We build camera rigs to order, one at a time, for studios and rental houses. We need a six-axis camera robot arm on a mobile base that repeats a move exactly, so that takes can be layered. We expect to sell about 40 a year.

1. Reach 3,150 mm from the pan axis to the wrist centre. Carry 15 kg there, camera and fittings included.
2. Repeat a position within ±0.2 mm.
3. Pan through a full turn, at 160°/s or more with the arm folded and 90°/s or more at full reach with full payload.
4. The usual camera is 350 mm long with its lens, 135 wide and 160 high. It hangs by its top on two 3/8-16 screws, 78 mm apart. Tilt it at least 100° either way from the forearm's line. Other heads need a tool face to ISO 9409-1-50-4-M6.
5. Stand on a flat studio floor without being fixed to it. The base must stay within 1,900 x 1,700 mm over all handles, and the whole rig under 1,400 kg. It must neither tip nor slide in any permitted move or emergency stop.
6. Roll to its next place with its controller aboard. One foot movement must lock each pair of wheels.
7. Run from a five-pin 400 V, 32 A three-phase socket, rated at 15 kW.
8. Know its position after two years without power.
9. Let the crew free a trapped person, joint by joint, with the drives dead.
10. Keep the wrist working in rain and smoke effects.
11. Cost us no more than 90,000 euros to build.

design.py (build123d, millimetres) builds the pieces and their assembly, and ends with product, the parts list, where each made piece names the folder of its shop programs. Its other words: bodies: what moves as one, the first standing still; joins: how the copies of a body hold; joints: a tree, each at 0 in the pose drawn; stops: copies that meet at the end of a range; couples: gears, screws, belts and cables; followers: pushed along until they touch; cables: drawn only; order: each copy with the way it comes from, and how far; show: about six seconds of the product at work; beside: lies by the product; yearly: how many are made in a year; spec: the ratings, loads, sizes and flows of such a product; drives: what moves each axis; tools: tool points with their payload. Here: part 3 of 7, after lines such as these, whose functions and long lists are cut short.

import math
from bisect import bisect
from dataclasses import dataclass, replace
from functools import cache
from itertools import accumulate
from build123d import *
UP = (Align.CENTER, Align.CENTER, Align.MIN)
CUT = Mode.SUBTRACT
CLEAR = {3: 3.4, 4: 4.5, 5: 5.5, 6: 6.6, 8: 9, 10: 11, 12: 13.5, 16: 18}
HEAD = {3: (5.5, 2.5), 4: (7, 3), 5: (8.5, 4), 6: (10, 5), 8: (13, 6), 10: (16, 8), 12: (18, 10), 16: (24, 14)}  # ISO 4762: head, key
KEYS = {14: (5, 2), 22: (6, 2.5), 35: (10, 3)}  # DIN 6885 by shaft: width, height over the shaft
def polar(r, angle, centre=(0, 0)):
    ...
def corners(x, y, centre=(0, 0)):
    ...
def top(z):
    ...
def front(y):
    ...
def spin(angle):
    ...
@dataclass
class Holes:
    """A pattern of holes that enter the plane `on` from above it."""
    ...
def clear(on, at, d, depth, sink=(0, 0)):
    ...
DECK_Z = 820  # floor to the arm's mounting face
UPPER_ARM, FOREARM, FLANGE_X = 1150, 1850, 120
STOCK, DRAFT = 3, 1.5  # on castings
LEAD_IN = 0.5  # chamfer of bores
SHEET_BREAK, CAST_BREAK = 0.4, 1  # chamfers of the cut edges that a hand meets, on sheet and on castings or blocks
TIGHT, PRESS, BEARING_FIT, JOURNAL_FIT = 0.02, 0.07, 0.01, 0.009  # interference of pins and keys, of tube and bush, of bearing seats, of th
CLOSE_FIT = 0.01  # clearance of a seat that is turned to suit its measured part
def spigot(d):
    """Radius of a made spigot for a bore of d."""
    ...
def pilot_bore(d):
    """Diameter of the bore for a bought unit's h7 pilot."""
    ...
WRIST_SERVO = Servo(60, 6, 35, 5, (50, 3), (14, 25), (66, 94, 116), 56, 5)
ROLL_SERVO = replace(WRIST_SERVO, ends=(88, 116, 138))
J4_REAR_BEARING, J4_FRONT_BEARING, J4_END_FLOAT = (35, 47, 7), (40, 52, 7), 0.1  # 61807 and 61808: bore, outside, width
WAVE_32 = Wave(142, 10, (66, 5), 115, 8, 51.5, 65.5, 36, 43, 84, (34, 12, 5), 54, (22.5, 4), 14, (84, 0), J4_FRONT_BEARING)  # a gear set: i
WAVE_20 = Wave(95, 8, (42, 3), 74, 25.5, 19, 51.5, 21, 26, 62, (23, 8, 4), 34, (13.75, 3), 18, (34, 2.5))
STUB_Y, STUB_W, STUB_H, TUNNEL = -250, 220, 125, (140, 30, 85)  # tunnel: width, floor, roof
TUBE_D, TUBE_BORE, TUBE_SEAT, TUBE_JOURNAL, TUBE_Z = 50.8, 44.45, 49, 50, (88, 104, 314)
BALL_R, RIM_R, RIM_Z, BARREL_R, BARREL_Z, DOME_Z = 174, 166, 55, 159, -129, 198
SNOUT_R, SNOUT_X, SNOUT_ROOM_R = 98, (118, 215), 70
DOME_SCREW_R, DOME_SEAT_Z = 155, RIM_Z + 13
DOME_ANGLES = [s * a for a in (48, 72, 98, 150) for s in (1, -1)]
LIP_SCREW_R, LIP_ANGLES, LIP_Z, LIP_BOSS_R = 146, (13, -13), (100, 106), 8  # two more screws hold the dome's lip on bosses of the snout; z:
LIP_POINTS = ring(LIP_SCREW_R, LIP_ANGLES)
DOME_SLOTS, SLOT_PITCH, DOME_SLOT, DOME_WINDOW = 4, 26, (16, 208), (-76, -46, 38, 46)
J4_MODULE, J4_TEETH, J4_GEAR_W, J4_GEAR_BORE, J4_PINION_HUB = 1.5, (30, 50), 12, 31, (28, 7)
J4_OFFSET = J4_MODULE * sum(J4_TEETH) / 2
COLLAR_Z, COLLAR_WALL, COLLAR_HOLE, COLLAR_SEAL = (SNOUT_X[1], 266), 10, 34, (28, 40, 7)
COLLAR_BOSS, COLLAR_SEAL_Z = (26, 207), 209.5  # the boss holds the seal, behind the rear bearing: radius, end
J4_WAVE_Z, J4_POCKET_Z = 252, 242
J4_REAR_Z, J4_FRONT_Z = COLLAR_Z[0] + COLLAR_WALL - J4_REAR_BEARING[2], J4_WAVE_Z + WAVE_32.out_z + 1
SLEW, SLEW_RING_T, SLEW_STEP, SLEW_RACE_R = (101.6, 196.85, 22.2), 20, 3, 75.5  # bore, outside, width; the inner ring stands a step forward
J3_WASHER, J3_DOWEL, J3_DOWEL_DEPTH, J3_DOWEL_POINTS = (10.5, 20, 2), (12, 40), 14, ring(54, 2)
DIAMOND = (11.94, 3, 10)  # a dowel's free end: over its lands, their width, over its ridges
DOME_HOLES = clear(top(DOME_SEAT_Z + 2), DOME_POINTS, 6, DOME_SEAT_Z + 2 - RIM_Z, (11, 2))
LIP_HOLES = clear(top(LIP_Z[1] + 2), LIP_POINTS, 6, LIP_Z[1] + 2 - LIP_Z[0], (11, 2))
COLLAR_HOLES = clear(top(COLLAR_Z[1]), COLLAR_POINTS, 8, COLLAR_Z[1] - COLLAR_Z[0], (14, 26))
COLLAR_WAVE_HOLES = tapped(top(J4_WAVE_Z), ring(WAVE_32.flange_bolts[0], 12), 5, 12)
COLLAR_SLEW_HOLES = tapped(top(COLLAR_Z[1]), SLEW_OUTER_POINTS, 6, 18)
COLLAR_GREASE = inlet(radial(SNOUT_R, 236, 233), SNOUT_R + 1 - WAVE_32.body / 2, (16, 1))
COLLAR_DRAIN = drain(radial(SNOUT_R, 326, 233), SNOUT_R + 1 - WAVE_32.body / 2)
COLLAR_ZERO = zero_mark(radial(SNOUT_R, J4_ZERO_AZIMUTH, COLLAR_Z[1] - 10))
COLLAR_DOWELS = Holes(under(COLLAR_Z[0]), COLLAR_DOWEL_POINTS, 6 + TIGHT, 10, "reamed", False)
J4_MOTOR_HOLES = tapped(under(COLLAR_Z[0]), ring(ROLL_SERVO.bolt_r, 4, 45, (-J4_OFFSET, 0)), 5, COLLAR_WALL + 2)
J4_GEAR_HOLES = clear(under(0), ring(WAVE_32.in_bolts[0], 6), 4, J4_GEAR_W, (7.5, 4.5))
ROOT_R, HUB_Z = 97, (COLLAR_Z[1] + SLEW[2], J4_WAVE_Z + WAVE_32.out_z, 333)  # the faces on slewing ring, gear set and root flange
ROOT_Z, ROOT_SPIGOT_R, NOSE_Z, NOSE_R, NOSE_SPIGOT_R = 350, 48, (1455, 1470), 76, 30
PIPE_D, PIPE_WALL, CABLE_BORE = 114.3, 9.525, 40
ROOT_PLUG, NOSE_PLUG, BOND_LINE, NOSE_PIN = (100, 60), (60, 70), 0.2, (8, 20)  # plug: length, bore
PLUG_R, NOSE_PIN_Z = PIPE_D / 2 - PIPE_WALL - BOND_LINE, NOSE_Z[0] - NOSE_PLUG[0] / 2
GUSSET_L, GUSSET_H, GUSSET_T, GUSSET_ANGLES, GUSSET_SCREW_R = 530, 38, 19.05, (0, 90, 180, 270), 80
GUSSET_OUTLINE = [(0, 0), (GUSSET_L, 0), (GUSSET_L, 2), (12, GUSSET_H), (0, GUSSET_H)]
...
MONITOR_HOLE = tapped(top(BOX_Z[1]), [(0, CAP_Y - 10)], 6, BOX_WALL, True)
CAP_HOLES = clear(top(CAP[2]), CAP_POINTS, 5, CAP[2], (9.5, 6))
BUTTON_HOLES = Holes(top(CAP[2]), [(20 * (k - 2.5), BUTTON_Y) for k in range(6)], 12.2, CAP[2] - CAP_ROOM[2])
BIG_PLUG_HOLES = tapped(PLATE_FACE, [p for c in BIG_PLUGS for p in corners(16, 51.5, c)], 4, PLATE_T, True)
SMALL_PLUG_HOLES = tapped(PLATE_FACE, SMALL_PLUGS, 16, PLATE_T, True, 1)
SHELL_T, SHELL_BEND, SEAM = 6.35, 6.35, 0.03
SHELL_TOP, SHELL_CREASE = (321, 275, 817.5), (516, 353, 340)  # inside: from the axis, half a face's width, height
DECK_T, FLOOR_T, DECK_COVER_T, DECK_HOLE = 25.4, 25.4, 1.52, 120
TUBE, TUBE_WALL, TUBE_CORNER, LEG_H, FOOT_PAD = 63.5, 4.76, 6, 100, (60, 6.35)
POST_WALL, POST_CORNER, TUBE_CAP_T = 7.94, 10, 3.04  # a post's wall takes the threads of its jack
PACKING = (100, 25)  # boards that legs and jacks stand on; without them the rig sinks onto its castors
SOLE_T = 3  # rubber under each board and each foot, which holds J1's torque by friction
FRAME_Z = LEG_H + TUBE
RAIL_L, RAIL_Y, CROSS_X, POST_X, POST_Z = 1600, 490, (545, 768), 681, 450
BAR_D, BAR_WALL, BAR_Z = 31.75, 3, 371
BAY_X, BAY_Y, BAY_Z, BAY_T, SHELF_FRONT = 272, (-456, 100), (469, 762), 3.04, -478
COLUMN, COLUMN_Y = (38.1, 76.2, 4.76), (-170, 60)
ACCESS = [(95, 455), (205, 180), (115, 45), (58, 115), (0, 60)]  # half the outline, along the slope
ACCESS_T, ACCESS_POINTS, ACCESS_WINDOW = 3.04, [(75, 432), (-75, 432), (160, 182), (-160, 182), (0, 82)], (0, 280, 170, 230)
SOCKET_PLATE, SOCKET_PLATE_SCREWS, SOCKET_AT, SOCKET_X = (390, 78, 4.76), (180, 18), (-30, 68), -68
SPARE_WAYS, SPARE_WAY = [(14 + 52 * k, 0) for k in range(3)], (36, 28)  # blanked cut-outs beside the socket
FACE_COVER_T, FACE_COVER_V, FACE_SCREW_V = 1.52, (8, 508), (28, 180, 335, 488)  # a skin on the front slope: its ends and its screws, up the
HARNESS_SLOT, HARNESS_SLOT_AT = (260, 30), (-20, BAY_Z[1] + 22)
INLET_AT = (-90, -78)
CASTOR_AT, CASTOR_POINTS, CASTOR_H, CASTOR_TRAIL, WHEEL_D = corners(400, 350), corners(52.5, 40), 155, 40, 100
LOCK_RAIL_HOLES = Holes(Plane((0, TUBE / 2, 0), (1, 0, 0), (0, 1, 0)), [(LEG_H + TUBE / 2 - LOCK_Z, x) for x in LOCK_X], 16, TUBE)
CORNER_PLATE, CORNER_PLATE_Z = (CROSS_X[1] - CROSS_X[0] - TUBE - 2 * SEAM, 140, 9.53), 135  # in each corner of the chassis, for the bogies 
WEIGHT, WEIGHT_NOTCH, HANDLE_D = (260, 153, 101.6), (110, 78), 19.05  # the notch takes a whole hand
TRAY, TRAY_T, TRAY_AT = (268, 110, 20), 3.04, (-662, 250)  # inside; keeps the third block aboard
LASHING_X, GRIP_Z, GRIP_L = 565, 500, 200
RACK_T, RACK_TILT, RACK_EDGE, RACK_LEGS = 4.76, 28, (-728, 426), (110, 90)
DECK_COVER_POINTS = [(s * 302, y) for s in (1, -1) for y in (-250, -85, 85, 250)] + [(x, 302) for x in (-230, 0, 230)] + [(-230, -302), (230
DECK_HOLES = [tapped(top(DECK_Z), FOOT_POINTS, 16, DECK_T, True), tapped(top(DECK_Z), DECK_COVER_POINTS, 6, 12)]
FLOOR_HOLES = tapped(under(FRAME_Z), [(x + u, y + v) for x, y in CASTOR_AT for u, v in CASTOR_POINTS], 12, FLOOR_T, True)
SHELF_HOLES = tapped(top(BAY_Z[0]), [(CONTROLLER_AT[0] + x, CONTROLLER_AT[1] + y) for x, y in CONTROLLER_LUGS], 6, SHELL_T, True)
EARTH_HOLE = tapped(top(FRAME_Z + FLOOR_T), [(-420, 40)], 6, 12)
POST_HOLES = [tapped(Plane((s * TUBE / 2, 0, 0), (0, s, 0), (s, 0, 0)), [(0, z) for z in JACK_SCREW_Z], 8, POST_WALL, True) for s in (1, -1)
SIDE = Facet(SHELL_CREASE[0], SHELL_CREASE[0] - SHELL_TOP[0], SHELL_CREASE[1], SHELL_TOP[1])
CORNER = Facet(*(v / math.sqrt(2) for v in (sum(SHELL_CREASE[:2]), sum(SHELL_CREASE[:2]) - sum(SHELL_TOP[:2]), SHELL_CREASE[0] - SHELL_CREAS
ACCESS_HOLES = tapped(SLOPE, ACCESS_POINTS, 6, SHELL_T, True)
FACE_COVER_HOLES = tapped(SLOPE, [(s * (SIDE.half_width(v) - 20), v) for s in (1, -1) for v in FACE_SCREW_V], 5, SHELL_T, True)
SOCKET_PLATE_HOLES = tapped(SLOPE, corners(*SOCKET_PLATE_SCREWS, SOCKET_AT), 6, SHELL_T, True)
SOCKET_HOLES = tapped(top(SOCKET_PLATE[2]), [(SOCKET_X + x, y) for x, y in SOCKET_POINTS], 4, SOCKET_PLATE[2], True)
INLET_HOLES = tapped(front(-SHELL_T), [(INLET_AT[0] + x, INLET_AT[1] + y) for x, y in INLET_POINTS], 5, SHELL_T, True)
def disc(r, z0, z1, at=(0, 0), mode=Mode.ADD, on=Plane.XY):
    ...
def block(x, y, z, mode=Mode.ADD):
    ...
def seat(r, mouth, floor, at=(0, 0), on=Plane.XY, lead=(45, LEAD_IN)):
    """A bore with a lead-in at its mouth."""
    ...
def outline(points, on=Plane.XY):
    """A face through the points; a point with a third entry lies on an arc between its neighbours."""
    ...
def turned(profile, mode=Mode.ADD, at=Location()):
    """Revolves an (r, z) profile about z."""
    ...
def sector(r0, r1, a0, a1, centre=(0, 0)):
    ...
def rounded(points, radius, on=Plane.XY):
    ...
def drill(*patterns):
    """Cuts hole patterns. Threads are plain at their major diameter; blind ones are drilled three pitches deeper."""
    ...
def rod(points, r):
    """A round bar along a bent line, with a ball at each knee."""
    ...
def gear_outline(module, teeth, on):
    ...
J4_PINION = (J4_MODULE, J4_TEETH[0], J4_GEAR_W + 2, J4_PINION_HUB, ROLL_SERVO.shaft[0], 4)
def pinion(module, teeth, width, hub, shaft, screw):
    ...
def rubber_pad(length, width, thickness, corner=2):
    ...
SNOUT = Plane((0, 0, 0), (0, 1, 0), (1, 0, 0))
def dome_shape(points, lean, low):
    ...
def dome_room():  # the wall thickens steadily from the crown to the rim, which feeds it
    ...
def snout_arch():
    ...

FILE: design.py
@cache
def dome_blank():
    low = RIM_Z - STOCK
    with BuildPart() as blank:
        add(dome_shape([(RIM_R + 0.3, low), (143, 117), (100, 167), (4, DOME_Z)], 0.2, low))
        with BuildPart():  # the lip that blends into the snout
            turned([(0, 105), (132, 105), (114, 138, "arc"), (SNOUT_R + 8, 166), (0, 166)], at=SNOUT.location)
            extrude(outline([(100, low), (166, low), (164, 140), (100, 140)], front(150)), 300, mode=Mode.INTERSECT)
        with BuildSketch(top(130)):
            with GridLocations(SLOT_PITCH, 0, DOME_SLOTS, 1):
                RectangleRounded(DOME_SLOT[0] - 3, DOME_SLOT[1], 3)
            with Locations(DOME_WINDOW[:2]):
                RectangleRounded(DOME_WINDOW[2] - 3, DOME_WINDOW[3] - 3, 3)
        extrude(amount=80, taper=-2, mode=CUT)
        for r, angles, holes in ((DOME_SCREW_R, DOME_ANGLES, DOME_HOLES), (LIP_SCREW_R, LIP_ANGLES, LIP_HOLES)):  # pockets of the screws
            for angle in angles:
                extrude(spin(angle) * rounded(corners(20, 7.5, (r + 12.5, 0)), 7, holes.on), 60, taper=-2, mode=CUT)
    return blank.part


def make_dome():
    with BuildPart() as dome:
        add(dome_blank())
        add([dome_room(), snout_arch()], mode=CUT)
        block((-200, 200), (-200, 200), (0, RIM_Z), CUT)
        for point in LIP_POINTS:
            disc(LIP_BOSS_R + 2, RIM_Z, LIP_Z[0], point, CUT)
        drill(DOME_HOLES, LIP_HOLES)
    return dome.part


def connector_section(name, grow, z):
    size = CONNECTORS[name].size
    if len(size) == 1:
        return Face(Wire.make_circle(size[0] / 2 + grow, top(z)))
    return outline(corners(size[0] / 2 + grow, size[1] / 2 + grow), top(z))


def plug_holder(holder):
    (width, height), t, edge = holder.wall, HOLDER_T, holder.throat
    xs, ys = zip(*holder.screws)
    with BuildPart() as part:
        block((min(xs) - 5.5, max(xs) + 5.5), [s * max(width / 2, max(ys) + 5) for s in (1, -1)], (0, t))
        block((-t, 0), (-width / 2, width / 2), (0, height))
        for side in holder.ribs:
            extrude(outline([(min(xs) - 5.5, t), (-t, t), (-t, height)], front(side * (width / 2 - 1) + 1)), 2)
        for name in holder.slots:
            lip = CONNECTORS[name].size[0] / 2 - SLOT_LIP
            throat = [(lip, 0), (lip, edge - 2.5), (lip + 1, edge)]
            for face in (connector_section(name, 0.1, 0), outline(throat + [(-x, y) for x, y in throat[::-1]])):
                extrude(holder.place(name) * face, t, (-1, 0, 0), mode=CUT)
        drill(clear(top(t), holder.screws, 4, t))
    return part.part


def make_elbow_plug_holder():
    return plug_holder(ELBOW_HOLDER)


COLLAR_END = COLLAR_Z[1] + SLEW_STEP - 0.5


def make_collar():
    (z0, z1), (boss, end), race, room = COLLAR_Z, COLLAR_BOSS, SLEW_RACE_R + BEARING_FIT / 2, WAVE_32.od / 2 + 0.5
    with BuildPart() as collar:
        turned([(COLLAR_HOLE / 2, end), (boss - 1, end), (boss, end + 1), (boss, z0), (SNOUT_R - 1, z0), (SNOUT_R, z0 + 1), (SNOUT_R, z1), (race, z1), (race, COLLAR_END - LEAD_IN), (race - LEAD_IN, COLLAR_END), (COLLAR_HOLE / 2, COLLAR_END)])
        disc(room, J4_WAVE_Z, COLLAR_END, mode=CUT)
        seat(WAVE_32.body / 2 - 0.02 + CLOSE_FIT / 2, J4_WAVE_Z, z0 + COLLAR_WALL)
        seat((J4_REAR_BEARING[1] + CLOSE_FIT) / 2, z0 + COLLAR_WALL, J4_REAR_Z - J4_END_FLOAT)
        seat(COLLAR_SEAL[1] / 2, J4_REAR_Z - J4_END_FLOAT, COLLAR_SEAL_Z)
        seat(pilot_bore(ROLL_SERVO.pilot[0]) / 2, z0, J4_POCKET_Z, (-J4_OFFSET, 0))
        drill(COLLAR_HOLES, COLLAR_WAVE_HOLES, COLLAR_SLEW_HOLES, COLLAR_DOWELS, J4_MOTOR_HOLES, *COLLAR_GREASE, *COLLAR_DRAIN, COLLAR_ZERO)
    return collar.part


J4_GEAR_Z = J4_WAVE_Z + WAVE_32.in_z - J4_GEAR_W
J4_GEAR_SPIGOT = [((WAVE_32.bore - CLOSE_FIT) / 2, J4_GEAR_W), ((WAVE_32.bore - CLOSE_FIT) / 2, J4_GEAR_W + 2.5), (WAVE_32.bore / 2 - 0.5, J4_GEAR_W + 3)]


def j4_gear_hub():
    """The journal of the rear bearing, and its shoulder."""
    r, end = (J4_REAR_BEARING[0] + BEARING_FIT) / 2, J4_REAR_Z - J4_GEAR_Z
    shoulder = end + J4_REAR_BEARING[2]
    return [(r - LEAD_IN, end), (r, end + LEAD_IN), (r, shoulder), (r + 1, shoulder), (r + 1, 0)]

def make_j4_gear():
    with BuildPart() as gear:
        extrude(gear_outline(J4_MODULE, J4_TEETH[1], Plane.XY), J4_GEAR_W)
        turned([(0, J4_GEAR_W), *J4_GEAR_SPIGOT, (0, J4_GEAR_W + 3)])
        turned([(0, J4_REAR_Z - J4_GEAR_Z), *j4_gear_hub(), (0, 0)])
        disc(J4_GEAR_BORE / 2, J4_REAR_Z - J4_GEAR_Z, J4_GEAR_W + 3, mode=CUT)
        drill(J4_GEAR_HOLES)
    return gear.part


def make_j4_pinion():
    return pinion(*J4_PINION)


# ================================================================ forearm
LINER_SEAT_Z = HUB_RECESS_Z - LINER_HEAD[1]


def make_forearm_hub():
    (z0, z1, z2), r = HUB_Z, (SLEW[0] + BEARING_FIT) / 2
    low, floor = z0 - HUB_SPIGOT_H, J4_FRONT_Z + J4_FRONT_BEARING[2] + J4_END_FLOAT
    with BuildPart() as hub:
        turned([(0, low), (r - LEAD_IN, low), (r, low + LEAD_IN), (r, z0), (ROOT_R - 1, z0), (ROOT_R, z0 + 1), (ROOT_R, z2), (0, z2)])
        seat((WAVE_32.pilot[0] + CLOSE_FIT) / 2, low, z1)
        seat((J4_FRONT_BEARING[1] + CLOSE_FIT) / 2, z1, floor)
        disc(J4_FRONT_BEARING[1] / 2 - 2, floor, floor + 1, mode=CUT)
        seat(ROOT_SPIGOT_R, z2, HUB_RECESS_Z)
        disc(LINER_HEAD[0] / 2 + 0.5, LINER_SEAT_Z, z2, mode=CUT)
        seat(LINER_D / 2, LINER_SEAT_Z, z1)
        drill(HUB_WAVE_HOLES, HUB_SLEW_HOLES, HUB_ROOT_HOLES, HUB_DOWEL, HUB_ZERO)
    return hub.part


LINER = [(COLLAR_SEAL[0] / 2 - 1, LINER_Z), (COLLAR_SEAL[0] / 2, LINER_Z + 3), (COLLAR_SEAL[0] / 2, HUB_Z[1] + 6), (LINER_D / 2 + 0.05, HUB_Z[1] + 10), (LINER_D / 2 + 0.05, LINER_SEAT_Z),
         (LINER_HEAD[0] / 2, LINER_SEAT_Z), (LINER_HEAD[0] / 2, HUB_RECESS_Z + 0.3)]


def make_cable_liner():  # keeps the harness off J4's fast input shaft; pressed into the hub and running in the collar's seal, it closes the gears' grease room
    with BuildPart() as liner:
        turned([(LINER_BORE / 2, LINER_Z), *LINER, (LINER_BORE / 2, LINER[-1][1])])
    return liner.part


ROOT_FLANGE = [(ROOT_SPIGOT_R - 0.5, HUB_Z[2] - 2), (spigot(2 * ROOT_SPIGOT_R), HUB_Z[2] - 1.5), (spigot(2 * ROOT_SPIGOT_R), HUB_Z[2]), (ROOT_R, HUB_Z[2]), (ROOT_R, ROOT_Z - 1), (ROOT_R - 1, ROOT_Z)]
NOSE_FLANGE = [(NOSE_R - 1, NOSE_Z[0]), (NOSE_R, NOSE_Z[0] + 1), (NOSE_R, NOSE_Z[1]), (spigot(2 * NOSE_SPIGOT_R), NOSE_Z[1]), (spigot(2 * NOSE_SPIGOT_R), NOSE_Z[1] + 2.5), (NOSE_SPIGOT_R - 0.5, NOSE_Z[1] + 3)]
PIPE_Z = (ROOT_Z, NOSE_Z[0])


def plug_profile(shoulder, length):
    """From the flange's face to the plug's end; the length is negative at the nose."""
    end = shoulder + length
    return [(PLUG_R, shoulder), (PLUG_R, end - math.copysign(3, length)), (PLUG_R - 1, end)]


def make_root_flange():
    with BuildPart() as flange:
        end = ROOT_Z + ROOT_PLUG[0]
        turned([(CABLE_BORE / 2, HUB_Z[2] - 2), *ROOT_FLANGE, *plug_profile(ROOT_Z, ROOT_PLUG[0]), (CABLE_BORE / 2, end)])
        seat(ROOT_PLUG[1] / 2, end, ROOT_Z + 10)
        drill(ROOT_HOLES, ROOT_GUSSET_HOLES, ROOT_DOWEL)
    return flange.part


def make_nose_flange():
    with BuildPart() as flange:
        end = NOSE_Z[0] - NOSE_PLUG[0]
        turned([(CABLE_BORE / 2, end), *plug_profile(NOSE_Z[0], -NOSE_PLUG[0])[::-1], *NOSE_FLANGE, (CABLE_BORE / 2, NOSE_Z[1] + 3)])
        seat(NOSE_PLUG[1] / 2, end, NOSE_Z[0])
        drill(NOSE_HOLES, NOSE_DOWEL, *NOSE_PIN_HOLES)
    return flange.part


def round_tube(d, wall, z0, z1):
    with BuildPart() as tube:
        disc(d / 2, z0, z1)
        if wall:
            disc(d / 2 - wall, z0, z1, mode=CUT)
    return tube.part


def make_forearm_tube():
    with BuildPart() as tube:
        add(round_tube(PIPE_D, PIPE_WALL, *PIPE_Z))
        drill(*PIPE_HOLES)
    return tube.part


def make_gusset():
    with BuildPart() as gusset:
        extrude(outline(GUSSET_OUTLINE), GUSSET_T)
        chamfer(gusset.faces().filter_by(Axis.Z).edges(), SHEET_BREAK)
        drill(GUSSET_HOLE)
    return gusset.part


# ================================================================ wrist
def stadium(r, on=Plane.XY):
    return outline([(COVER_X, -r), (0, -r), (r, 0, "arc"), (0, r), (COVER_X, r), (COVER_X - r, 0, "arc")], on)


@cache
def fork_blank():
    with BuildPart() as flange:
        turned([(0, 10), (NOSE_R, 10), (NOSE_R, -13), (46, -43), (0, -43)], at=FORK_REAR.location)
        extrude(outline([(0, -90), (0, 90), (FORK_X - 2.5, 90), (FORK_X - 5, 0), (FORK_X - 2.5, -90)], front(100)), 200, mode=Mode.INTERSECT)
    with BuildPart() as blank:
        extrude(stadium(FORK_R + 1.7), FORK_Z + STOCK, both=True, taper=DRAFT)
        add(flange.part)
        window = outline(corners((WINDOW_X[1] - WINDOW_X[0]) / 2, WINDOW_Y, (sum(WINDOW_X) / 2, 0)))
        for x, radius in zip(WINDOW_X, WINDOW_CORNERS):
            window = window.fillet_2d(radius, window.vertices().filter_by_position(Axis.X, x, x))
        extrude(window, FORK_Z + 10, both=True, taper=-DRAFT, mode=CUT)
        turned([(0, -FORK_Z - 5), (WAVE_20.od / 2 - 2, -FORK_Z - 5), (WAVE_20.od / 2 - 4, J5_SEAT_Z - 5), (WAVE_20.od / 2 - 6, J5_SEAT_Z - STOCK), (0, J5_SEAT_Z - STOCK)], CUT)
    return blank.part


@cache
def fork_gap():
    c, s = polar(1, 180 - J5_TRAVEL)
    half = [(110, FORK_GAP_Y), *((-(THROAT_BEVEL + (FORK_R + 8) * c) / s, y) for y in (FORK_GAP_Y, FORK_R + 8)), (THROAT_X, (-THROAT_X * s - THROAT_BEVEL) / c)]
    with BuildPart() as gap:
        extrude(rounded(half + [(x, -y) for x, y in half[::-1]], 10), CHEEK_Z, both=True, taper=DRAFT)
        turned([(0, -CHEEK_Z - 1), (J5_BOSS[0] + 0.5, -CHEEK_Z - 1), (J5_BOSS[0], J5_BOSS[1] - 2), (J5_BOSS[0] - 2, J5_BOSS[1]), (0, J5_BOSS[1])], CUT)
    return gap.part


J5_RECESS_R, FORK_FACE_X = WAVE_20.od / 2 + 1, COVER_X - FORK_R - 2


def make_wrist_fork():
    with BuildPart() as fork:
        add(fork_blank())
        add(fork_gap(), mode=CUT)
        for side in (1, -1):
            block((FORK_FACE_X, 100), (-100, 100), (side * FORK_Z, side * 100), CUT)
        block((FORK_X - 20, FORK_X), (-100, 100), (-100, 100), CUT)
        seat(NOSE_SPIGOT_R, 0, -FORK_PILOT_H, on=FORK_REAR)
        disc(CABLE_BORE / 2, 0, FORK_X - WINDOW_X[0] - 2, mode=CUT, on=FORK_REAR)
        seat((SUPPORT[1] + 2 * BEARING_FIT) / 2, FORK_Z, SUPPORT_Z[0] - SUPPORT_FLOAT)
        disc(SUPPORT[1] / 2 - 3, CHEEK_Z - 1, FORK_Z, mode=CUT)
        disc(J5_RECESS_R, -FORK_Z, J5_SEAT_Z, mode=CUT)
        seat(pilot_bore(WAVE_20.body) / 2, J5_SEAT_Z, J5_BOSS[1] + 1)
        drill(*FORK_COVER_HOLES, *FORK_PLATE_HOLES, KEEPER_HOLES, FORK_EARTH, FORK_WAVE_HOLES, FORK_REAR_HOLES, FORK_DOWEL, FORK_GLAND_HOLE, WRIST_HOLDER.threads, FORK_ZERO)
    return fork.part


def make_wrist_plug_holder():
    return plug_holder(WRIST_HOLDER)


def make_wrist_cover():
    with BuildPart() as cover:
        extrude(stadium(FORK_R), COVER_H)
        fillet(cover.faces().sort_by(Axis.Z)[-1].edges(), COVER_EDGE)
        extrude(stadium(COVER_ROOM_R), COVER_H - COVER_TOP, mode=CUT)
        extrude(stadium(GASKET_STEP[0]), GASKET_STEP[1], mode=CUT)
        drill(COVER_HOLES, COVER_PORT)
    return cover.part


def make_wrist_gasket():
    with BuildPart() as gasket:
        extrude(stadium(GASKET_R[1]), GASKET_T)
        extrude(stadium(GASKET_R[0]), GASKET_T, mode=CUT)
    return gasket.part


def make_bearing_keeper():  # bounds the float of the support bearing's outer ring
    with BuildPart() as keeper:
        extrude(rounded(sector(*KEEPER_R, 132, 228), 2), KEEPER_T)
        drill(clear(top(KEEPER_T), KEEPER_POINTS, 4, KEEPER_T))
    return keeper.part


def make_bearing_spacer():  # holds the support bearing's inner ring against the trunnion's lip
    bore = SUPPORT[0] + 0.2
    return round_tube(TRUNNION_LIP_D, (TRUNNION_LIP_D - bore) / 2, TILT_Z[1], SUPPORT_Z[0])


def motor_plate_sketch():
    with BuildSketch() as sketch:
        RectangleRounded(*PLATE[:2], 8)
        Circle(WRIST_SERVO.pilot[0] / 2 + 0.3, mode=CUT)
        with Locations(*PLATE_SLOTS):
            SlotOverall(8.5, CLEAR[4], mode=CUT)
    return sketch.sketch


def make_motor_plate():  # the wide holes let the motor slide, to tension its belt
    with BuildPart() as plate:
        extrude(motor_plate_sketch(), PLATE[2])
        drill(PLATE_HOLES)
    return plate.part


TILT_OUTLINE = [(0, -TILT_R), (J6_SEAT_X, -TILT_R), (J6_SEAT_X, TILT_R), (0, TILT_R), (-TILT_R, 0, "arc")]
STEM_BORE, J6_BORE_X = 40, J6_SEAT_X - WAVE_20.depth - 0.5
OUTPUT_SEAT = (pilot_bore(WAVE_20.pilot[0]), WAVE_20.pilot[1] + 0.5)  # centres tilting body and tool flange on their reducers


def make_tilting_body():
    with BuildPart() as body:
        extrude(outline(TILT_OUTLINE, top(TILT_Z[0])), TILT_Z[1] - TILT_Z[0])
        block((TILT_NECK_X, 100), (-60, 60), (-60, 60), CUT)
        disc(WAVE_20.od / 2, TILT_NECK_X - J6_SEAT_X, 0, on=TILT_NOSE)
        seat(pilot_bore(WAVE_20.body) / 2, 0, J6_BORE_X - J6_SEAT_X, on=TILT_NOSE)
        disc(STEM_BORE / 2, 15 - J6_SEAT_X, 0, mode=CUT, on=TILT_NOSE)
        seat(TILT_ROOM[0] / 2, TILT_Z[1], TILT_ROOM[1])
        seat(OUTPUT_SEAT[0] / 2, TILT_Z[0], TILT_Z[0] + OUTPUT_SEAT[1])
        drill(TILT_WAVE_HOLES, TILT_TOP_HOLES, TILT_NOSE_HOLES, *TILT_GREASE, *TILT_DRAIN, *TILT_ZEROS)
    return body.part


TRUNNION = [(TILT_ROOM[0] / 2 - 0.5, TRUNNION_Z[0]), (spigot(TILT_ROOM[0]), TRUNNION_Z[0] + 0.5), (spigot(TILT_ROOM[0]), TILT_Z[1]), (SUPPORT[0] / 2 - 0.8, TILT_Z[1]), ((SUPPORT[0] + BEARING_FIT) / 2, TILT_Z[1] + 2),
            ((SUPPORT[0] + BEARING_FIT) / 2, SUPPORT_Z[1]), (TRUNNION_LIP_D / 2, SUPPORT_Z[1]), (TRUNNION_LIP_D / 2, TRUNNION_Z[1])]
TRUNNION_BORE, BELT_BEARING_Z = 22, TRUNNION_Z[1] - BELT_BEARING[2]


def make_trunnion():
    with BuildPart() as trunnion:
        turned([(TRUNNION_BORE / 2, TRUNNION_Z[0]), *TRUNNION, (TRUNNION_BORE / 2, TRUNNION_Z[1])])
        seat((GEAR_BEARING[1] + CLOSE_FIT) / 2, TRUNNION_Z[0], TRUNNION_Z[0] + GEAR_BEARING[2])
        seat((BELT_BEARING[1] + CLOSE_FIT) / 2, TRUNNION_Z[1], BELT_BEARING_Z - WAVE_WASHER_H)
        drill(TRUNNION_HOLES)
    return trunnion.part


JOURNAL_R, WAIST_R = [(size[0] + JOURNAL_FIT) / 2 for size in (GEAR_BEARING, BELT_BEARING)], BELT_BEARING[0] / 2 - 0.1  # the upper bearing slips over the waist
CROSS_SHAFT = [(MITRE_BORE / 2 - 0.5, CROSS_SHAFT_Z[0]), (spigot(MITRE_BORE), CROSS_SHAFT_Z[0] + 0.5), (spigot(MITRE_BORE), MITRE_BACK), (JOURNAL_R[0], MITRE_BACK + 0.5), (JOURNAL_R[0], MITRE_BACK + GEAR_BEARING[2]),
               (WAIST_R, MITRE_BACK + GEAR_BEARING[2]), (WAIST_R, BELT_BEARING_Z - 0.5), (JOURNAL_R[1], BELT_BEARING_Z), (JOURNAL_R[1], TRUNNION_Z[1]), (spigot(WRIST_SERVO.shaft[0]), TRUNNION_Z[1]),
               (spigot(WRIST_SERVO.shaft[0]), CROSS_SHAFT_Z[1] - 0.5), (WRIST_SERVO.shaft[0] / 2 - 0.5, CROSS_SHAFT_Z[1])]
KEY_SEAT = Plane((WRIST_SERVO.shaft[0] / 2 - 3, 0, sum(SHAFT_KEY_Z) / 2), (0, 0, 1), (1, 0, 0))


def make_key(tight=0):  # DIN 6885 A
    with BuildPart() as key:
        with BuildSketch(KEY_SEAT):
            SlotOverall(SHAFT_KEY_Z[1] - SHAFT_KEY_Z[0], KEYS[14][0] - tight)
        extrude(amount=KEYS[14][0])
    return key.part


def make_cross_shaft():
    with BuildPart() as shaft:
        turned([(0, CROSS_SHAFT_Z[0]), *CROSS_SHAFT, (0, CROSS_SHAFT_Z[1])])
        add(make_key(TIGHT), mode=CUT)
        drill(MITRE_PIN)
    return shaft.part


STEM = [(MITRE_BORE / 2 - 0.5, CROSS_SHAFT_Z[0]), (spigot(MITRE_BORE), CROSS_SHAFT_Z[0] + 0.5), (spigot(MITRE_BORE), MITRE_BACK), (8, MITRE_BACK), (8, J6_INPUT_X - 4), (WAVE_20.in_d / 2, J6_INPUT_X - 4),
        (WAVE_20.in_d / 2, J6_INPUT_X), (spigot(WAVE_20.bore), J6_INPUT_X), (spigot(WAVE_20.bore), J6_INPUT_X + 2.5), (WAVE_20.bore / 2 - 0.5, J6_INPUT_X + 3)]


def make_bevel_stem():
    with BuildPart() as stem:
        turned([(0, STEM[0][1]), *STEM, (0, STEM[-1][1])])
        drill(MITRE_PIN, STEM_HOLES)
    return stem.part


@cache
def pulley_outline():
    """Round-floored grooves, each between two rounded tips."""
    depth, floor, tip = GROOVE
    a, b, apart = PULLEY_R - depth + floor, PULLEY_R - tip, floor + tip
    half = math.degrees(math.acos((a * a + b * b - apart * apart) / (2 * a * b)))
    hollow, crest = Vector(a, 0), Vector(polar(b, half))
    touch, rim = hollow + (crest - hollow) * (floor / apart), Vector(polar(PULLEY_R, half))
    side = [(touch, ()), (crest + (touch + rim - crest * 2).normalized() * tip, ("arc",)), (rim, ())]
    groove = [*((Vector(p.X, -p.Y), arc) for p, arc in side[::-1]), (Vector(PULLEY_R - depth, 0), ("arc",)), *side]
    return outline([(*tuple(p.rotate(Axis.Z, 360 * k / PULLEY_TEETH))[:2], *arc) for k in range(PULLEY_TEETH) for p, arc in groove])


def pulley_teeth(z0, z1):
    extrude(top(z0) * pulley_outline(), z1 - z0)


PULLEY_SPIGOT = [(spigot(WAVE_20.bore), 0), (spigot(WAVE_20.bore), 2.5), (WAVE_20.bore / 2 - 0.5, 3)]


def make_j5_pulley():
    with BuildPart() as pulley:
        pulley_teeth(-J5_PULLEY_W, 0)
        turned([(0, 0), *PULLEY_SPIGOT, (0, 3)])
        drill(J5_PULLEY_HOLES)
    return pulley.part


def make_tool_flange():
    back, r = FLANGE_X - TOOL_FLANGE_T, TOOL_FLANGE_D / 2
    with BuildPart() as flange:
        turned([(0, back), (r, back), (r, FLANGE_X - LEAD_IN), (r - LEAD_IN, FLANGE_X), (0, FLANGE_X)])
        seat(OUTPUT_SEAT[0] / 2, back, back + OUTPUT_SEAT[1])
        seat(TOOL_PILOT[0] / 2, FLANGE_X, FLANGE_X - TOOL_PILOT[1])
        drill(TOOL_WAVE_HOLES, TOOL_HOLES, TOOL_DOWEL, TOOL_ZERO)
    return flange.part


BRACKET_OUTLINE = rounded(corners(BRACKET_L / 2, BRACKET_W / 2), 8)  # its corners lead into the shoe
SHOE_FLAT = math.sqrt(SHOE[0] ** 2 - SHOE[1] ** 2) / 2  # half its straight sides; its ends are arcs about J6, so that it passes between the fork's cheeks however it is turned
SHOE_OUTLINE = rounded([p for s in (1, -1) for p in ((s * SHOE_FLAT, -s * SHOE[1] / 2), (s * SHOE[0] / 2, 0, "arc"), (s * SHOE_FLAT, s * SHOE[1] / 2))], 4)
BRACKET_BORE, BRACKET_SPIGOT_R = 18, TOOL_PILOT[0] / 2 - 0.05
NECK_Z = SHOE_Z - DOVETAIL[1]
DOVETAIL_Y = (DOVETAIL[0] / 2, DOVETAIL[0] / 2 + DOVETAIL[1] / math.tan(math.radians(DOVETAIL[2])))  # half its width at the neck and at the end


def make_camera_bracket():
    with BuildPart() as bracket:
        extrude(top(FLANGE_X) * BRACKET_OUTLINE, BRACKET_H)
        disc(BRACKET_SPIGOT_R, FLANGE_X - 4, FLANGE_X)
        chamfer(bracket.faces().sort_by(Axis.Z)[0].edges(), LEAD_IN)
        disc(BRACKET_BORE / 2, FLANGE_X - 4, SHOE_Z, mode=CUT)
        for s in (1, -1):
            extrude(outline([(s * DOVETAIL_Y[0], NECK_Z), (s * BRACKET_W, NECK_Z), (s * DOVETAIL_Y[1], SHOE_Z)], Plane.YZ), BRACKET_L, both=True, mode=CUT)
        drill(BRACKET_HOLES, BRACKET_DOWEL, *BRACKET_SIDE_HOLES)
    return bracket.part


def make_camera_shoe():
    with BuildPart() as shoe:
        extrude(top(SHOE_Z + SHOE_T - SHOE[2]) * SHOE_OUTLINE, SHOE[2])
        neck, end = (y + DOVETAIL_PLAY for y in DOVETAIL_Y)
        extrude(outline([(-neck, NECK_Z), (neck, NECK_Z), (end, SHOE_Z), (-end, SHOE_Z)], Plane.YZ), SHOE[0], both=True, mode=CUT)
        drill(SHOE_HOLES, *SHOE_SIDE_HOLES, SHOE_PIN_HOLE)
    return shoe.part


# ================================================================ connector box
def box_outline(inset, radius, y):
    return rounded(corners(BOX_W / 2 - inset, (BOX_Z[1] - BOX_Z[0]) / 2 - inset, (0, BOX_MID)), radius, front(y))


TUNNEL_Z = sum(TUNNEL[1:]) / 2
BOX_MOUTH = corners(TUNNEL[0] / 2, (TUNNEL[2] - TUNNEL[1]) / 2, (0, TUNNEL_Z))
BOX_RECESS = corners(CLAMP_RECESS[0] / 2, CLAMP_RECESS[1] / 2, (0, TUNNEL_Z))


def make_connector_box():
    with BuildPart() as box:
        extrude(box_outline(0, 8, BOX_Y[1]), BOX_Y[1] - BOX_Y[0])
        extrude(box_outline(BOX_WALL, 12, BOX_Y[1] - BOX_WALL), 100, mode=CUT)
        extrude(rounded(BOX_MOUTH, 12, front(BOX_Y[1])), BOX_WALL, mode=CUT)
        extrude(rounded(BOX_RECESS, 12, front(BOX_Y[1])), CLAMP_RECESS[2], mode=CUT)
        drill(BOX_BACK_HOLES, BOX_FRONT_HOLES, *BOX_TOP_HOLES, BOX_LEAD_HOLES, BOX_EARTH, MONITOR_HOLE)
    return box.part


def make_harness_clamp():  # one of two halves; squeezed at their rim, they close on each lead
    with BuildPart() as clamp:
        with BuildSketch():
            RectangleRounded(CLAMP[0], 2 * CLAMP[1], 12)
            Rectangle(CLAMP[0], CLAMP[1], align=(Align.CENTER, Align.MAX), mode=CUT)
            for x, d in LEADS.values():
                with Locations((x, 0)):
                    Circle(d / 2, mode=CUT)
        extrude(amount=CLAMP[2] / 2, both=True)
    return clamp.part


def connector_plate_sketch():
    with BuildSketch() as sketch:
        with Locations((0, BOX_MID)):
            RectangleRounded(BOX_W, BOX_Z[1] - BOX_Z[0], 8)
        with Locations(*BIG_PLUGS):
            RectangleRounded(*BIG_PLUG_WINDOW, 2, mode=CUT)
        with Locations(*BOX_POINTS):
            Circle(CLEAR[5] / 2, mode=CUT)
    return sketch.sketch


def make_connector_plate():
    with BuildPart() as plate:
        extrude(front(BOX_Y[0]) * connector_plate_sketch(), PLATE_T)
        chamfer(plate.faces().sort_by(Axis.Y)[0].outer_wire().edges(), SHEET_BREAK)
        drill(BIG_PLUG_HOLES, SMALL_PLUG_HOLES)
    return plate.part


def cap_room(grow=0):
    return rounded(corners(CAP_ROOM[0] / 2 + grow, CAP_ROOM[1] / 2 + grow), CAP_CORNER + grow)


def board_cap(rooms, *holes):
    with BuildPart() as cap:
        extrude(rounded(corners(CAP[0] / 2, CAP[1] / 2), 4), CAP[2])
        extrude(cap_room(CAP_STEP), GASKET_STEP[1], mode=CUT)
        for face, depth in rooms.values():
            extrude(face, depth, mode=CUT)
        drill(CAP_HOLES, *holes)
    return cap.part


BATTERY_ROOMS = {"inside": (cap_room(), CAP_ROOM[2])}

BRAKE_ROOMS = {"down to the ledges": (cap_room(), LEDGE_Z), "between the ledges": (rounded(corners(LEDGE_X, CAP_ROOM[1] / 2), CAP_CORNER), CAP_ROOM[2]),
               "room of the buttons": (rounded(corners(CAP_ROOM[0] / 2, CAP_ROOM[1] / 2 - BUTTON_Y, (0, BUTTON_Y)), CAP_CORNER), CAP_ROOM[2])}


def make_battery_cap():
    return board_cap(BATTERY_ROOMS)


def make_brake_cap():  # carries the six sealed release buttons, and their board
    return board_cap(BRAKE_ROOMS, BUTTON_HOLES, LEDGE_HOLES)


def make_cap_gasket():
    with BuildPart() as gasket:
        extrude(cap_room(CAP_GASKET[1]), GASKET_T)
        extrude(cap_room(CAP_GASKET[0]), GASKET_T, mode=CUT)
    return gasket.part


def bare_board(card, *holes):
    with BuildPart() as board:
        Box(*card.size, BOARD_T, align=UP)
        drill(Holes(top(BOARD_T), card.screws, 3.2, BOARD_T), *holes)
    return board.part


def make_encoder_battery_board():
    return bare_board(BATTERY_CARD, CELL_HOLDER_HOLES)


def make_brake_release_board():
    return bare_board(BRAKE_CARD)


# ================================================================ pedestal and chassis
def facet_sketches(facet, kind):
    """The skirt (x, z) and the slope (x, up the slope) of a shell panel, without the bend between them."""
    low, high, length, s = facet.low_w - SEAM, facet.top_w - SEAM, facet.up_slope(SHELL_TOP[2]), facet.setback
    low -= (low - high) * s / length
    with BuildSketch() as skirt:
        add(outline([(-low, FRAME_Z - SHELL_CREASE[2]), (low, FRAME_Z - SHELL_CREASE[2]), (low, -s), (-low, -s)]))
        if kind == "mains":
            with Locations(INLET_AT):
                Circle(28, mode=CUT)
    with BuildSketch() as slope:
        add(outline([(-low, s), (low, s), (high, length), (-high, length)]))
        if kind in ("mains", "plain"):
            with Locations(ACCESS_WINDOW[:2]):
                RectangleRounded(*ACCESS_WINDOW[2:], 20, mode=CUT)
        if kind == "bay":
            v0 = facet.up_slope(BAY_Z[0] - SHELL_T - SHELL_T * math.sin(math.radians(facet.lean)) - SEAM)
            v1 = facet.up_slope(BAY_Z[1] + SEAM)
            with Locations((0, (v0 + v1) / 2)):
                Rectangle(2 * (BAY_X + SEAM), v1 - v0, mode=CUT)
            with Locations((HARNESS_SLOT_AT[0], facet.up_slope(HARNESS_SLOT_AT[1]))):
                SlotOverall(*HARNESS_SLOT, mode=CUT)
            add(rounded([(SOCKET_AT[0] + x, SOCKET_AT[1] + y) for x, y in ((SOCKET_X - 50, -22), (SPARE_WAYS[-1][0] + 24, -22), (SPARE_WAYS[-1][0] + 24, 22), (SOCKET_X - 50, 22))], 5), mode=CUT)
    return skirt.sketch, slope.sketch, low


PANEL_HOLES = {"bay": [SOCKET_PLATE_HOLES], "mains": [ACCESS_HOLES, FACE_COVER_HOLES, INLET_HOLES], "plain": [ACCESS_HOLES], "corner": []}


def shell_panel(facet, kind):
    skirt, slope, half = facet_sketches(facet, kind)
    with BuildPart() as panel:
        extrude(Plane.XZ * skirt, SHELL_T, (0, -1, 0))
        bend = outline(corners(half, SHELL_T / 2, (0, -SHELL_T / 2)), top(-facet.setback))
        revolve(bend, Axis((0, SHELL_BEND, -facet.setback), (-1, 0, 0)), facet.lean)
        extrude(facet.slope * slope, SHELL_T, facet.slope.z_dir)
        flats = [panel.faces().sort_by(SortBy.AREA)[-4:].filter_by(lambda f: f.normal_at().dot(plane.z_dir) > 0.99)[0] for plane in (Plane.XZ, facet.slope)]
        crease = min(panel.faces(), key=lambda f: f.distance_to((0, -2 * SHELL_T, 2 * facet.setback)))
        skin = [e for f in (*flats, crease) for e in f.outer_wire().edges()]
        chamfer([e for e in skin if skin.count(e) == 1], SHEET_BREAK)
        drill(*PANEL_HOLES[kind])
    return panel.part


def make_bay_panel():
    return shell_panel(SIDE, "bay")


def make_mains_panel():
    return shell_panel(SIDE, "mains")


def make_side_panel():
    return shell_panel(SIDE, "plain")


def make_corner_panel():
    return shell_panel(CORNER, "corner")


def octagon(reach, half):
    return outline([(reach, -half), (reach, half), (half, reach), (-half, reach), (-reach, half), (-reach, -half), (-half, -reach), (half, -reach)])


def deck_sketch():
    with BuildSketch() as sketch:
        add(octagon(SHELL_TOP[0] - SEAM, SHELL_TOP[1] - SEAM))
        Circle(DECK_HOLE / 2, mode=CUT)
    return sketch.sketch


def make_deck():  # not faced after welding, since no mill here takes the pedestal: the base is shimmed at its lugs
    with BuildPart() as deck:
        extrude(top(DECK_Z - DECK_T) * deck_sketch(), DECK_T)
        drill(*DECK_HOLES)
    return deck.part


def floor_sketch():
    with BuildSketch() as sketch:
        add(octagon(SHELL_CREASE[0] - SEAM, SHELL_CREASE[1] - SEAM))
        with Locations((0, 260)):  # the controller draws air through its front filter, and it leaves here
            RectangleRounded(300, 160, 30, mode=CUT)
    return sketch.sketch


def make_floor_plate():  # as thick as the deck: it carries the castors, and its weight steadies the rig
    with BuildPart() as plate:
        extrude(top(FRAME_Z) * floor_sketch(), FLOOR_T)
        drill(FLOOR_HOLES, EARTH_HOLE)
    return plate.part


def open_rims(cover):
    """The outline and the cut-out of a flat cover, on its upper face."""
    return [w for w in cover.faces().sort_by(Axis.Z)[-1].wires().sort_by(SortBy.LENGTH, reverse=True) if len(w.edges()) > 1]


def make_deck_cover():
    with BuildPart() as cover:
        with BuildSketch():
            add(octagon(SHELL_TOP[0] + 3, SHELL_TOP[1] + 1.5))
            RectangleRounded(464, 464, 40, mode=CUT)
            with Locations((0, STUB_Y + 20)):
                RectangleRounded(STUB_W + 10, 50, 4, mode=CUT)
            with Locations(*DECK_COVER_POINTS):
                Circle(CLEAR[6] / 2, mode=CUT)
        extrude(amount=DECK_COVER_T)
        chamfer([e for rim in open_rims(cover.part) for e in rim.edges()], SHEET_BREAK)
    return cover.part


ACCESS_OUTLINE = rounded(ACCESS + [(-x, y) for x, y in ACCESS[-2::-1]], 3)


def make_face_cover():  # cut out round the access panel
    edge = [(SIDE.half_width(v) - 2, v) for v in FACE_COVER_V]
    with BuildPart() as cover:
        with BuildSketch():
            add(rounded(edge + [(-x, v) for x, v in edge[::-1]], 3))
            add(Face(ACCESS_OUTLINE.outer_wire().offset_2d(1)), mode=CUT)
            with Locations(*FACE_COVER_HOLES.at):
                Circle(CLEAR[5] / 2 + 0.2, mode=CUT)
        extrude(amount=FACE_COVER_T)
        chamfer([e for rim in open_rims(cover.part) for e in rim.edges()], SHEET_BREAK)
    return cover.part


def make_access_panel():
    with BuildPart() as panel:
        with BuildSketch():
            add(ACCESS_OUTLINE)
            with Locations(*ACCESS_POINTS):
                Circle(CLEAR[6] / 2 + 0.2, mode=CUT)
        extrude(amount=ACCESS_T)
        chamfer(open_rims(panel.part)[0].edges(), SHEET_BREAK)
    return panel.part


def socket_plate_sketch():
    with BuildSketch() as sketch:
        RectangleRounded(*SOCKET_PLATE[:2], 4)
        with Locations(*corners(*SOCKET_PLATE_SCREWS)):
            Circle(CLEAR[6] / 2 + 0.2, mode=CUT)
        with Locations((SOCKET_X, 0)):
            RectangleRounded(52, 32, 2, mode=CUT)
        with Locations(*SPARE_WAYS):
            RectangleRounded(*SPARE_WAY, 2, mode=CUT)
    return sketch.sketch


def make_socket_plate():
    with BuildPart() as plate:
        extrude(socket_plate_sketch(), SOCKET_PLATE[2])
        chamfer(open_rims(plate.part)[0].edges(), SHEET_BREAK)
        drill(SOCKET_HOLES)
    return plate.part


def bent_strip(points, t, radius):
    """The section of a sheet folded at right angles: points run along its outside, with the inside on their left."""
    ways = [(Vector(b) - Vector(a)).normalized() for a, b in zip(points, points[1:])]
    left = [Vector(-w.Y, w.X) * t for w in ways]
    inner = [Vector(p) + s for p, s in zip(points, [left[0], *(a + b for a, b in zip(left, left[1:])), left[-1]])]
    face = outline([*points, *((p.X, p.Y) for p in inner[::-1])])
    for line, r in (([Vector(p) for p in points], radius + t), (inner, radius)):
        face = face.fillet_2d(r, [v for v in face.vertices() if any((Vector(v) - p).length < 1e-6 for p in line[1:-1])])
    return face


def hood_section(y):
    low = BAY_Z[0] - SHELL_T
    return front(y) * bent_strip([(BAY_X, low), (BAY_X, BAY_Z[1]), (-BAY_X, BAY_Z[1]), (-BAY_X, low)], BAY_T, BAY_T)


def make_bay_hood():
    with BuildPart() as hood:
        extrude(hood_section(BAY_Y[1]), BAY_Y[1] - BAY_Y[0], (0, -1, 0))
        chamfer(hood.faces().sort_by(Axis.Y)[0].edges(), SHEET_BREAK)
    return hood.part


def shelf_sketch():
    half = BAY_X - BAY_T - SEAM
    return outline([(-half, SHELF_FRONT), (half, SHELF_FRONT), (half, BAY_Y[1]), (-half, BAY_Y[1])])


def make_shelf():
    with BuildPart() as shelf:
        extrude(top(BAY_Z[0] - SHELL_T) * shelf_sketch(), SHELL_T)
        drill(SHELF_HOLES)
    return shelf.part


def box_tube(z0, z1, w=TUBE, h=TUBE, wall=TUBE_WALL, corner=TUBE_CORNER):
    with BuildPart() as tube:
        with BuildSketch(top(z0)):
            RectangleRounded(w, h, corner)
            RectangleRounded(w - 2 * wall, h - 2 * wall, corner - wall, mode=CUT)
        extrude(amount=z1 - z0)
    return tube.part


SPAN = RAIL_Y - TUBE / 2  # half the room between the rails
COLUMN_Z = (FRAME_Z + FLOOR_T, DECK_Z - DECK_T)


def make_column():
    return box_tube(*COLUMN_Z, *COLUMN)


def make_rail():
    return box_tube(-RAIL_L / 2, RAIL_L / 2)


def make_lock_rail():  # carries the rods of the castors' locks
    with BuildPart() as rail:
        add(make_rail())
        drill(LOCK_RAIL_HOLES)
    return rail.part


def make_corner_plate():
    with BuildPart() as plate:
        Box(*CORNER_PLATE, align=UP)
        drill(clear(top(CORNER_PLATE[2]), CASTOR_POINTS, 12, CORNER_PLATE[2]))
    return plate.part


def make_cross_tube():
    return box_tube(-SPAN, SPAN)


def make_leg():
    return box_tube(PACKING[1] + SOLE_T + FOOT_PAD[1], LEG_H)


def make_post():
    with BuildPart() as post:
        add(box_tube(FRAME_Z, POST_Z, wall=POST_WALL, corner=POST_CORNER))
        drill(*POST_HOLES)
    return post.part


def make_foot_pad():
    with BuildPart() as pad:
        extrude(rounded(corners(FOOT_PAD[0] / 2, FOOT_PAD[0] / 2), 8), FOOT_PAD[1])
        disc(5, 0, FOOT_PAD[1], mode=CUT)  # vents the leg
    return pad.part


def make_tube_cap():
    with BuildPart() as cap:
        extrude(rounded(corners(FOOT_PAD[0] / 2, FOOT_PAD[0] / 2), 8), TUBE_CAP_T)
    return cap.part


def make_packing():
    with BuildPart() as board:
        Box(PACKING[0], PACKING[0], PACKING[1] - SOLE_T, align=UP)
    return board.part


def make_packing_mat():
    return rubber_pad(PACKING[0], PACKING[0], SOLE_T)


def make_foot_sole():
    return rubber_pad(FOOT_PAD[0], FOOT_PAD[0], SOLE_T, 8)


def make_push_bar():
    return round_tube(BAR_D, BAR_WALL, -SPAN, SPAN)


def make_ballast_rack():
    with BuildPart() as rack:
        section = bent_strip([(0, -RACK_T), (RACK_LEGS[0] + RACK_T, -RACK_T), (RACK_LEGS[0] + RACK_T, RACK_LEGS[1])], RACK_T, RACK_T)
        extrude(front(SPAN) * section, 2 * SPAN, (0, -1, 0))
    return rack.part


def make_ballast_tray():  # four lips, open at the corners
    t = TRAY_T
    with BuildPart() as tray:
        for turn, (length, width) in ((0, TRAY[:2]), (90, TRAY[1::-1])):
            x = length / 2 + t
            extrude(spin(turn) * (front(0) * bent_strip([(-x, t + TRAY[2]), (-x, 0), (x, 0), (x, t + TRAY[2])], t, t)), width / 2 - t, both=True)
    return tray.part


def ballast_outline():
    w, h, (notch_w, notch_h) = WEIGHT[0] / 2, WEIGHT[1], WEIGHT_NOTCH
    return rounded([(-w, 0), (w, 0), (w, h), (notch_w / 2, h), (notch_w / 2, h - notch_h), (-notch_w / 2, h - notch_h), (-notch_w / 2, h), (-w, h)], 5)


def make_ballast():
    with BuildPart() as weight:
        extrude(ballast_outline(), WEIGHT[2])
        chamfer(weight.edges().filter_by(Plane.XY), CAST_BREAK)
    return weight.part


def make_ballast_handle():
    return round_tube(HANDLE_D, 0, -WEIGHT_NOTCH[0] / 2 + SEAM, WEIGHT_NOTCH[0] / 2 - SEAM)


# ================================================================ standard parts
def hex_socket(key, z, depth):
    with BuildSketch(top(z)) as socket:
        RegularPolygon(key / 2, 6, major_radius=False)
    extrude(socket.sketch, -depth, mode=CUT)


@cache
def screw(d, length):  # ISO 4762
    head, key = HEAD.get(d, (14.3, 7.9))
    with BuildPart() as part:
        turned([(0, -length), (d / 2, -length), (d / 2, 0), (head / 2, 0), (head / 2, 0.9 * d), (head / 2 - 0.1 * d, d), (0, d)])
        hex_socket(key, d, 0.55 * d)
    return part.part


@cache
def button(d, length):  # ISO 7380
    head, height, key = {4: (7.6, 2.2, 2.5), 5: (9.5, 2.75, 3), 6: (10.5, 3.3, 4)}[d]
    with BuildPart() as part:
        turned([(0, -length), (d / 2, -length), (d / 2, 0), (head / 2, 0), (head / 2, 0.4), (0.4 * head, 0.68 * height, "arc"), (0.62 * key, height), (0, height)])
        hex_socket(key, height, 0.6 * height)
    return part.part


@cache
def set_screw(d, length):  # ISO 4026
    with BuildPart() as part:
        disc(d / 2, -length, 0)
        hex_socket(d / 2, 0, length / 2)
    return part.part


@cache
def pin(d, length):  # ISO 2338
    with BuildPart() as part:
        disc(d / 2, 0, length)
        chamfer(part.edges().filter_by(GeomType.CIRCLE), d / 10)
    return part.part


def make_j3_dowel():  # the round shank stands on z = 0, the diamond's lands look along y
    (d, length), (over, land, ridges) = J3_DOWEL, DIAMOND
    x, y = land / 2, math.sqrt(over ** 2 - land ** 2) / 2
    diamond = [(ridges / 2, 0), (x, y), (0, over / 2, "arc"), (-x, y), (-ridges / 2, 0), (-x, -y), (0, -over / 2, "arc"), (x, -y)]
    with BuildPart() as dowel:
        disc(d / 2, 0, J3_DOWEL_DEPTH)
        extrude(outline(diamond), J3_DOWEL_DEPTH - length)
        add(Pos(0, 0, J3_DOWEL_DEPTH - length) * pin(d, length), mode=Mode.INTERSECT)
    return dowel.part


@cache
def sleeve(bore, outside, length):
    return round_tube(outside, (outside - bore) / 2, 0, length)


@cache
def bearing_ring(size, inner):
    bore, outside, width = size
    wall = 0.3 * (outside - bore) / 2
    return sleeve(bore, bore + 2 * wall, width) if inner else sleeve(bore + 2 * wall + 0.2, outside, width)


def make_wave_washer():  # three waves, as fitted
    bore, outside, t = WAVE_WASHER
    rise = (WAVE_WASHER_H - t) / 2
    rims = [Edge.make_spline([(*polar(d / 2, a), rise + rise * math.cos(math.radians(3 * a))) for a in range(0, 360, 10)], periodic=True) for d in (bore, outside)]
    with BuildPart() as washer:
        extrude(Face.make_surface_from_curves(*rims), t, (0, 0, 1))
    return washer.part


@cache
def shaft_seal(size):
    bore, outside, width = size
    with BuildPart() as seal:
        turned([(bore / 2, width - 2), (bore / 2 + 1.5, 0), (outside / 2, 0), (outside / 2, width), (outside / 2 - 2, width), (outside / 2 - 2, 2), (bore / 2 + 3, 2), (bore / 2 + 2.5, width - 1), (bore / 2, width - 1)])
    return seal.part


@cache
def o_ring(r):
    with BuildPart() as part:
        Torus(r - 1, 1.5)
    return part.part


def make_eye_bolt():  # DIN 580 M24
    with BuildPart() as bolt:
        turned([(0, -36), (12, -36), (12, 0), (25, 0), (25, 8), (6, 18), (0, 18)])
        with Locations(Location((0, 0, 46), (90, 0, 0))):
            Torus(35, 10)
    return bolt.part


def make_lashing_eye():
    with BuildPart() as eye:
        turned([(0, 0), (13, 0), (13, 6), (5, 18), (0, 18)])
        with Locations(Location((0, 0, 36), (90, 0, 0))):
            Torus(19, 5)
    return eye.part


def make_grip():
    with BuildPart() as grip:
        rod([(0, -GRIP_L / 2, 0), (0, -GRIP_L / 2, 28), (0, GRIP_L / 2, 28), (0, GRIP_L / 2, 0)], 4)
    return grip.part


def make_tube_bush():
    """Bell mouth for an end of the cable tube."""
    bore, head, r = 40.5 / 2, 4, (TUBE_BORE + PRESS) / 2
    with BuildPart() as bush:
        turned([(bore + 1, -14), (r - 0.5, -14), (r, -12), (r, 0), (bore + head, 0), (bore + head, head + 1), (*polar(head, 135, (bore + head, 1)), "arc"), (bore, 1), (bore, -11)])
    return bush.part


def plug_nose(name, grow):
    (*_, height), key = CONNECTORS[name].size, CONNECTORS[name].key
    return connector_section(name, grow - 1.2, 3) - outline(corners(0.6 - grow, 2.6 - grow, (key, -height / 2)), top(3))


def make_lead_socket(name):
    """z = 0 is the face of its holder, whose wall lies between its two shoulders."""
    half = CONNECTORS[name].size[0] / 2 + 1
    with BuildPart() as socket:
        extrude(connector_section(name, 0, 3), -17)
        for z in ((0, 3), (-HOLDER_T - 2.1, -HOLDER_T - 0.1)):
            block((-half, half), (-3, 3), z)
        extrude(plug_nose(name, 0.1), 10, (0, 0, -1), mode=CUT)
    return socket.part


def make_lead_plug(name):
    size = CONNECTORS[name].size
    with BuildPart() as plug:
        extrude(plug_nose(name, 0), 9, (0, 0, -1))
        extrude(connector_section(name, 0, 3), 9)
        if len(size) > 1:  # the latch; the round plug's lies inside it
            block((-2, 2), (size[1] / 2, size[1] / 2 + 2), (1, 10))
    return plug.part


# Panel push button of 12 mm, sealed from the front; z = 0 is the panel's face
BUTTON_TRAVEL = 1.5
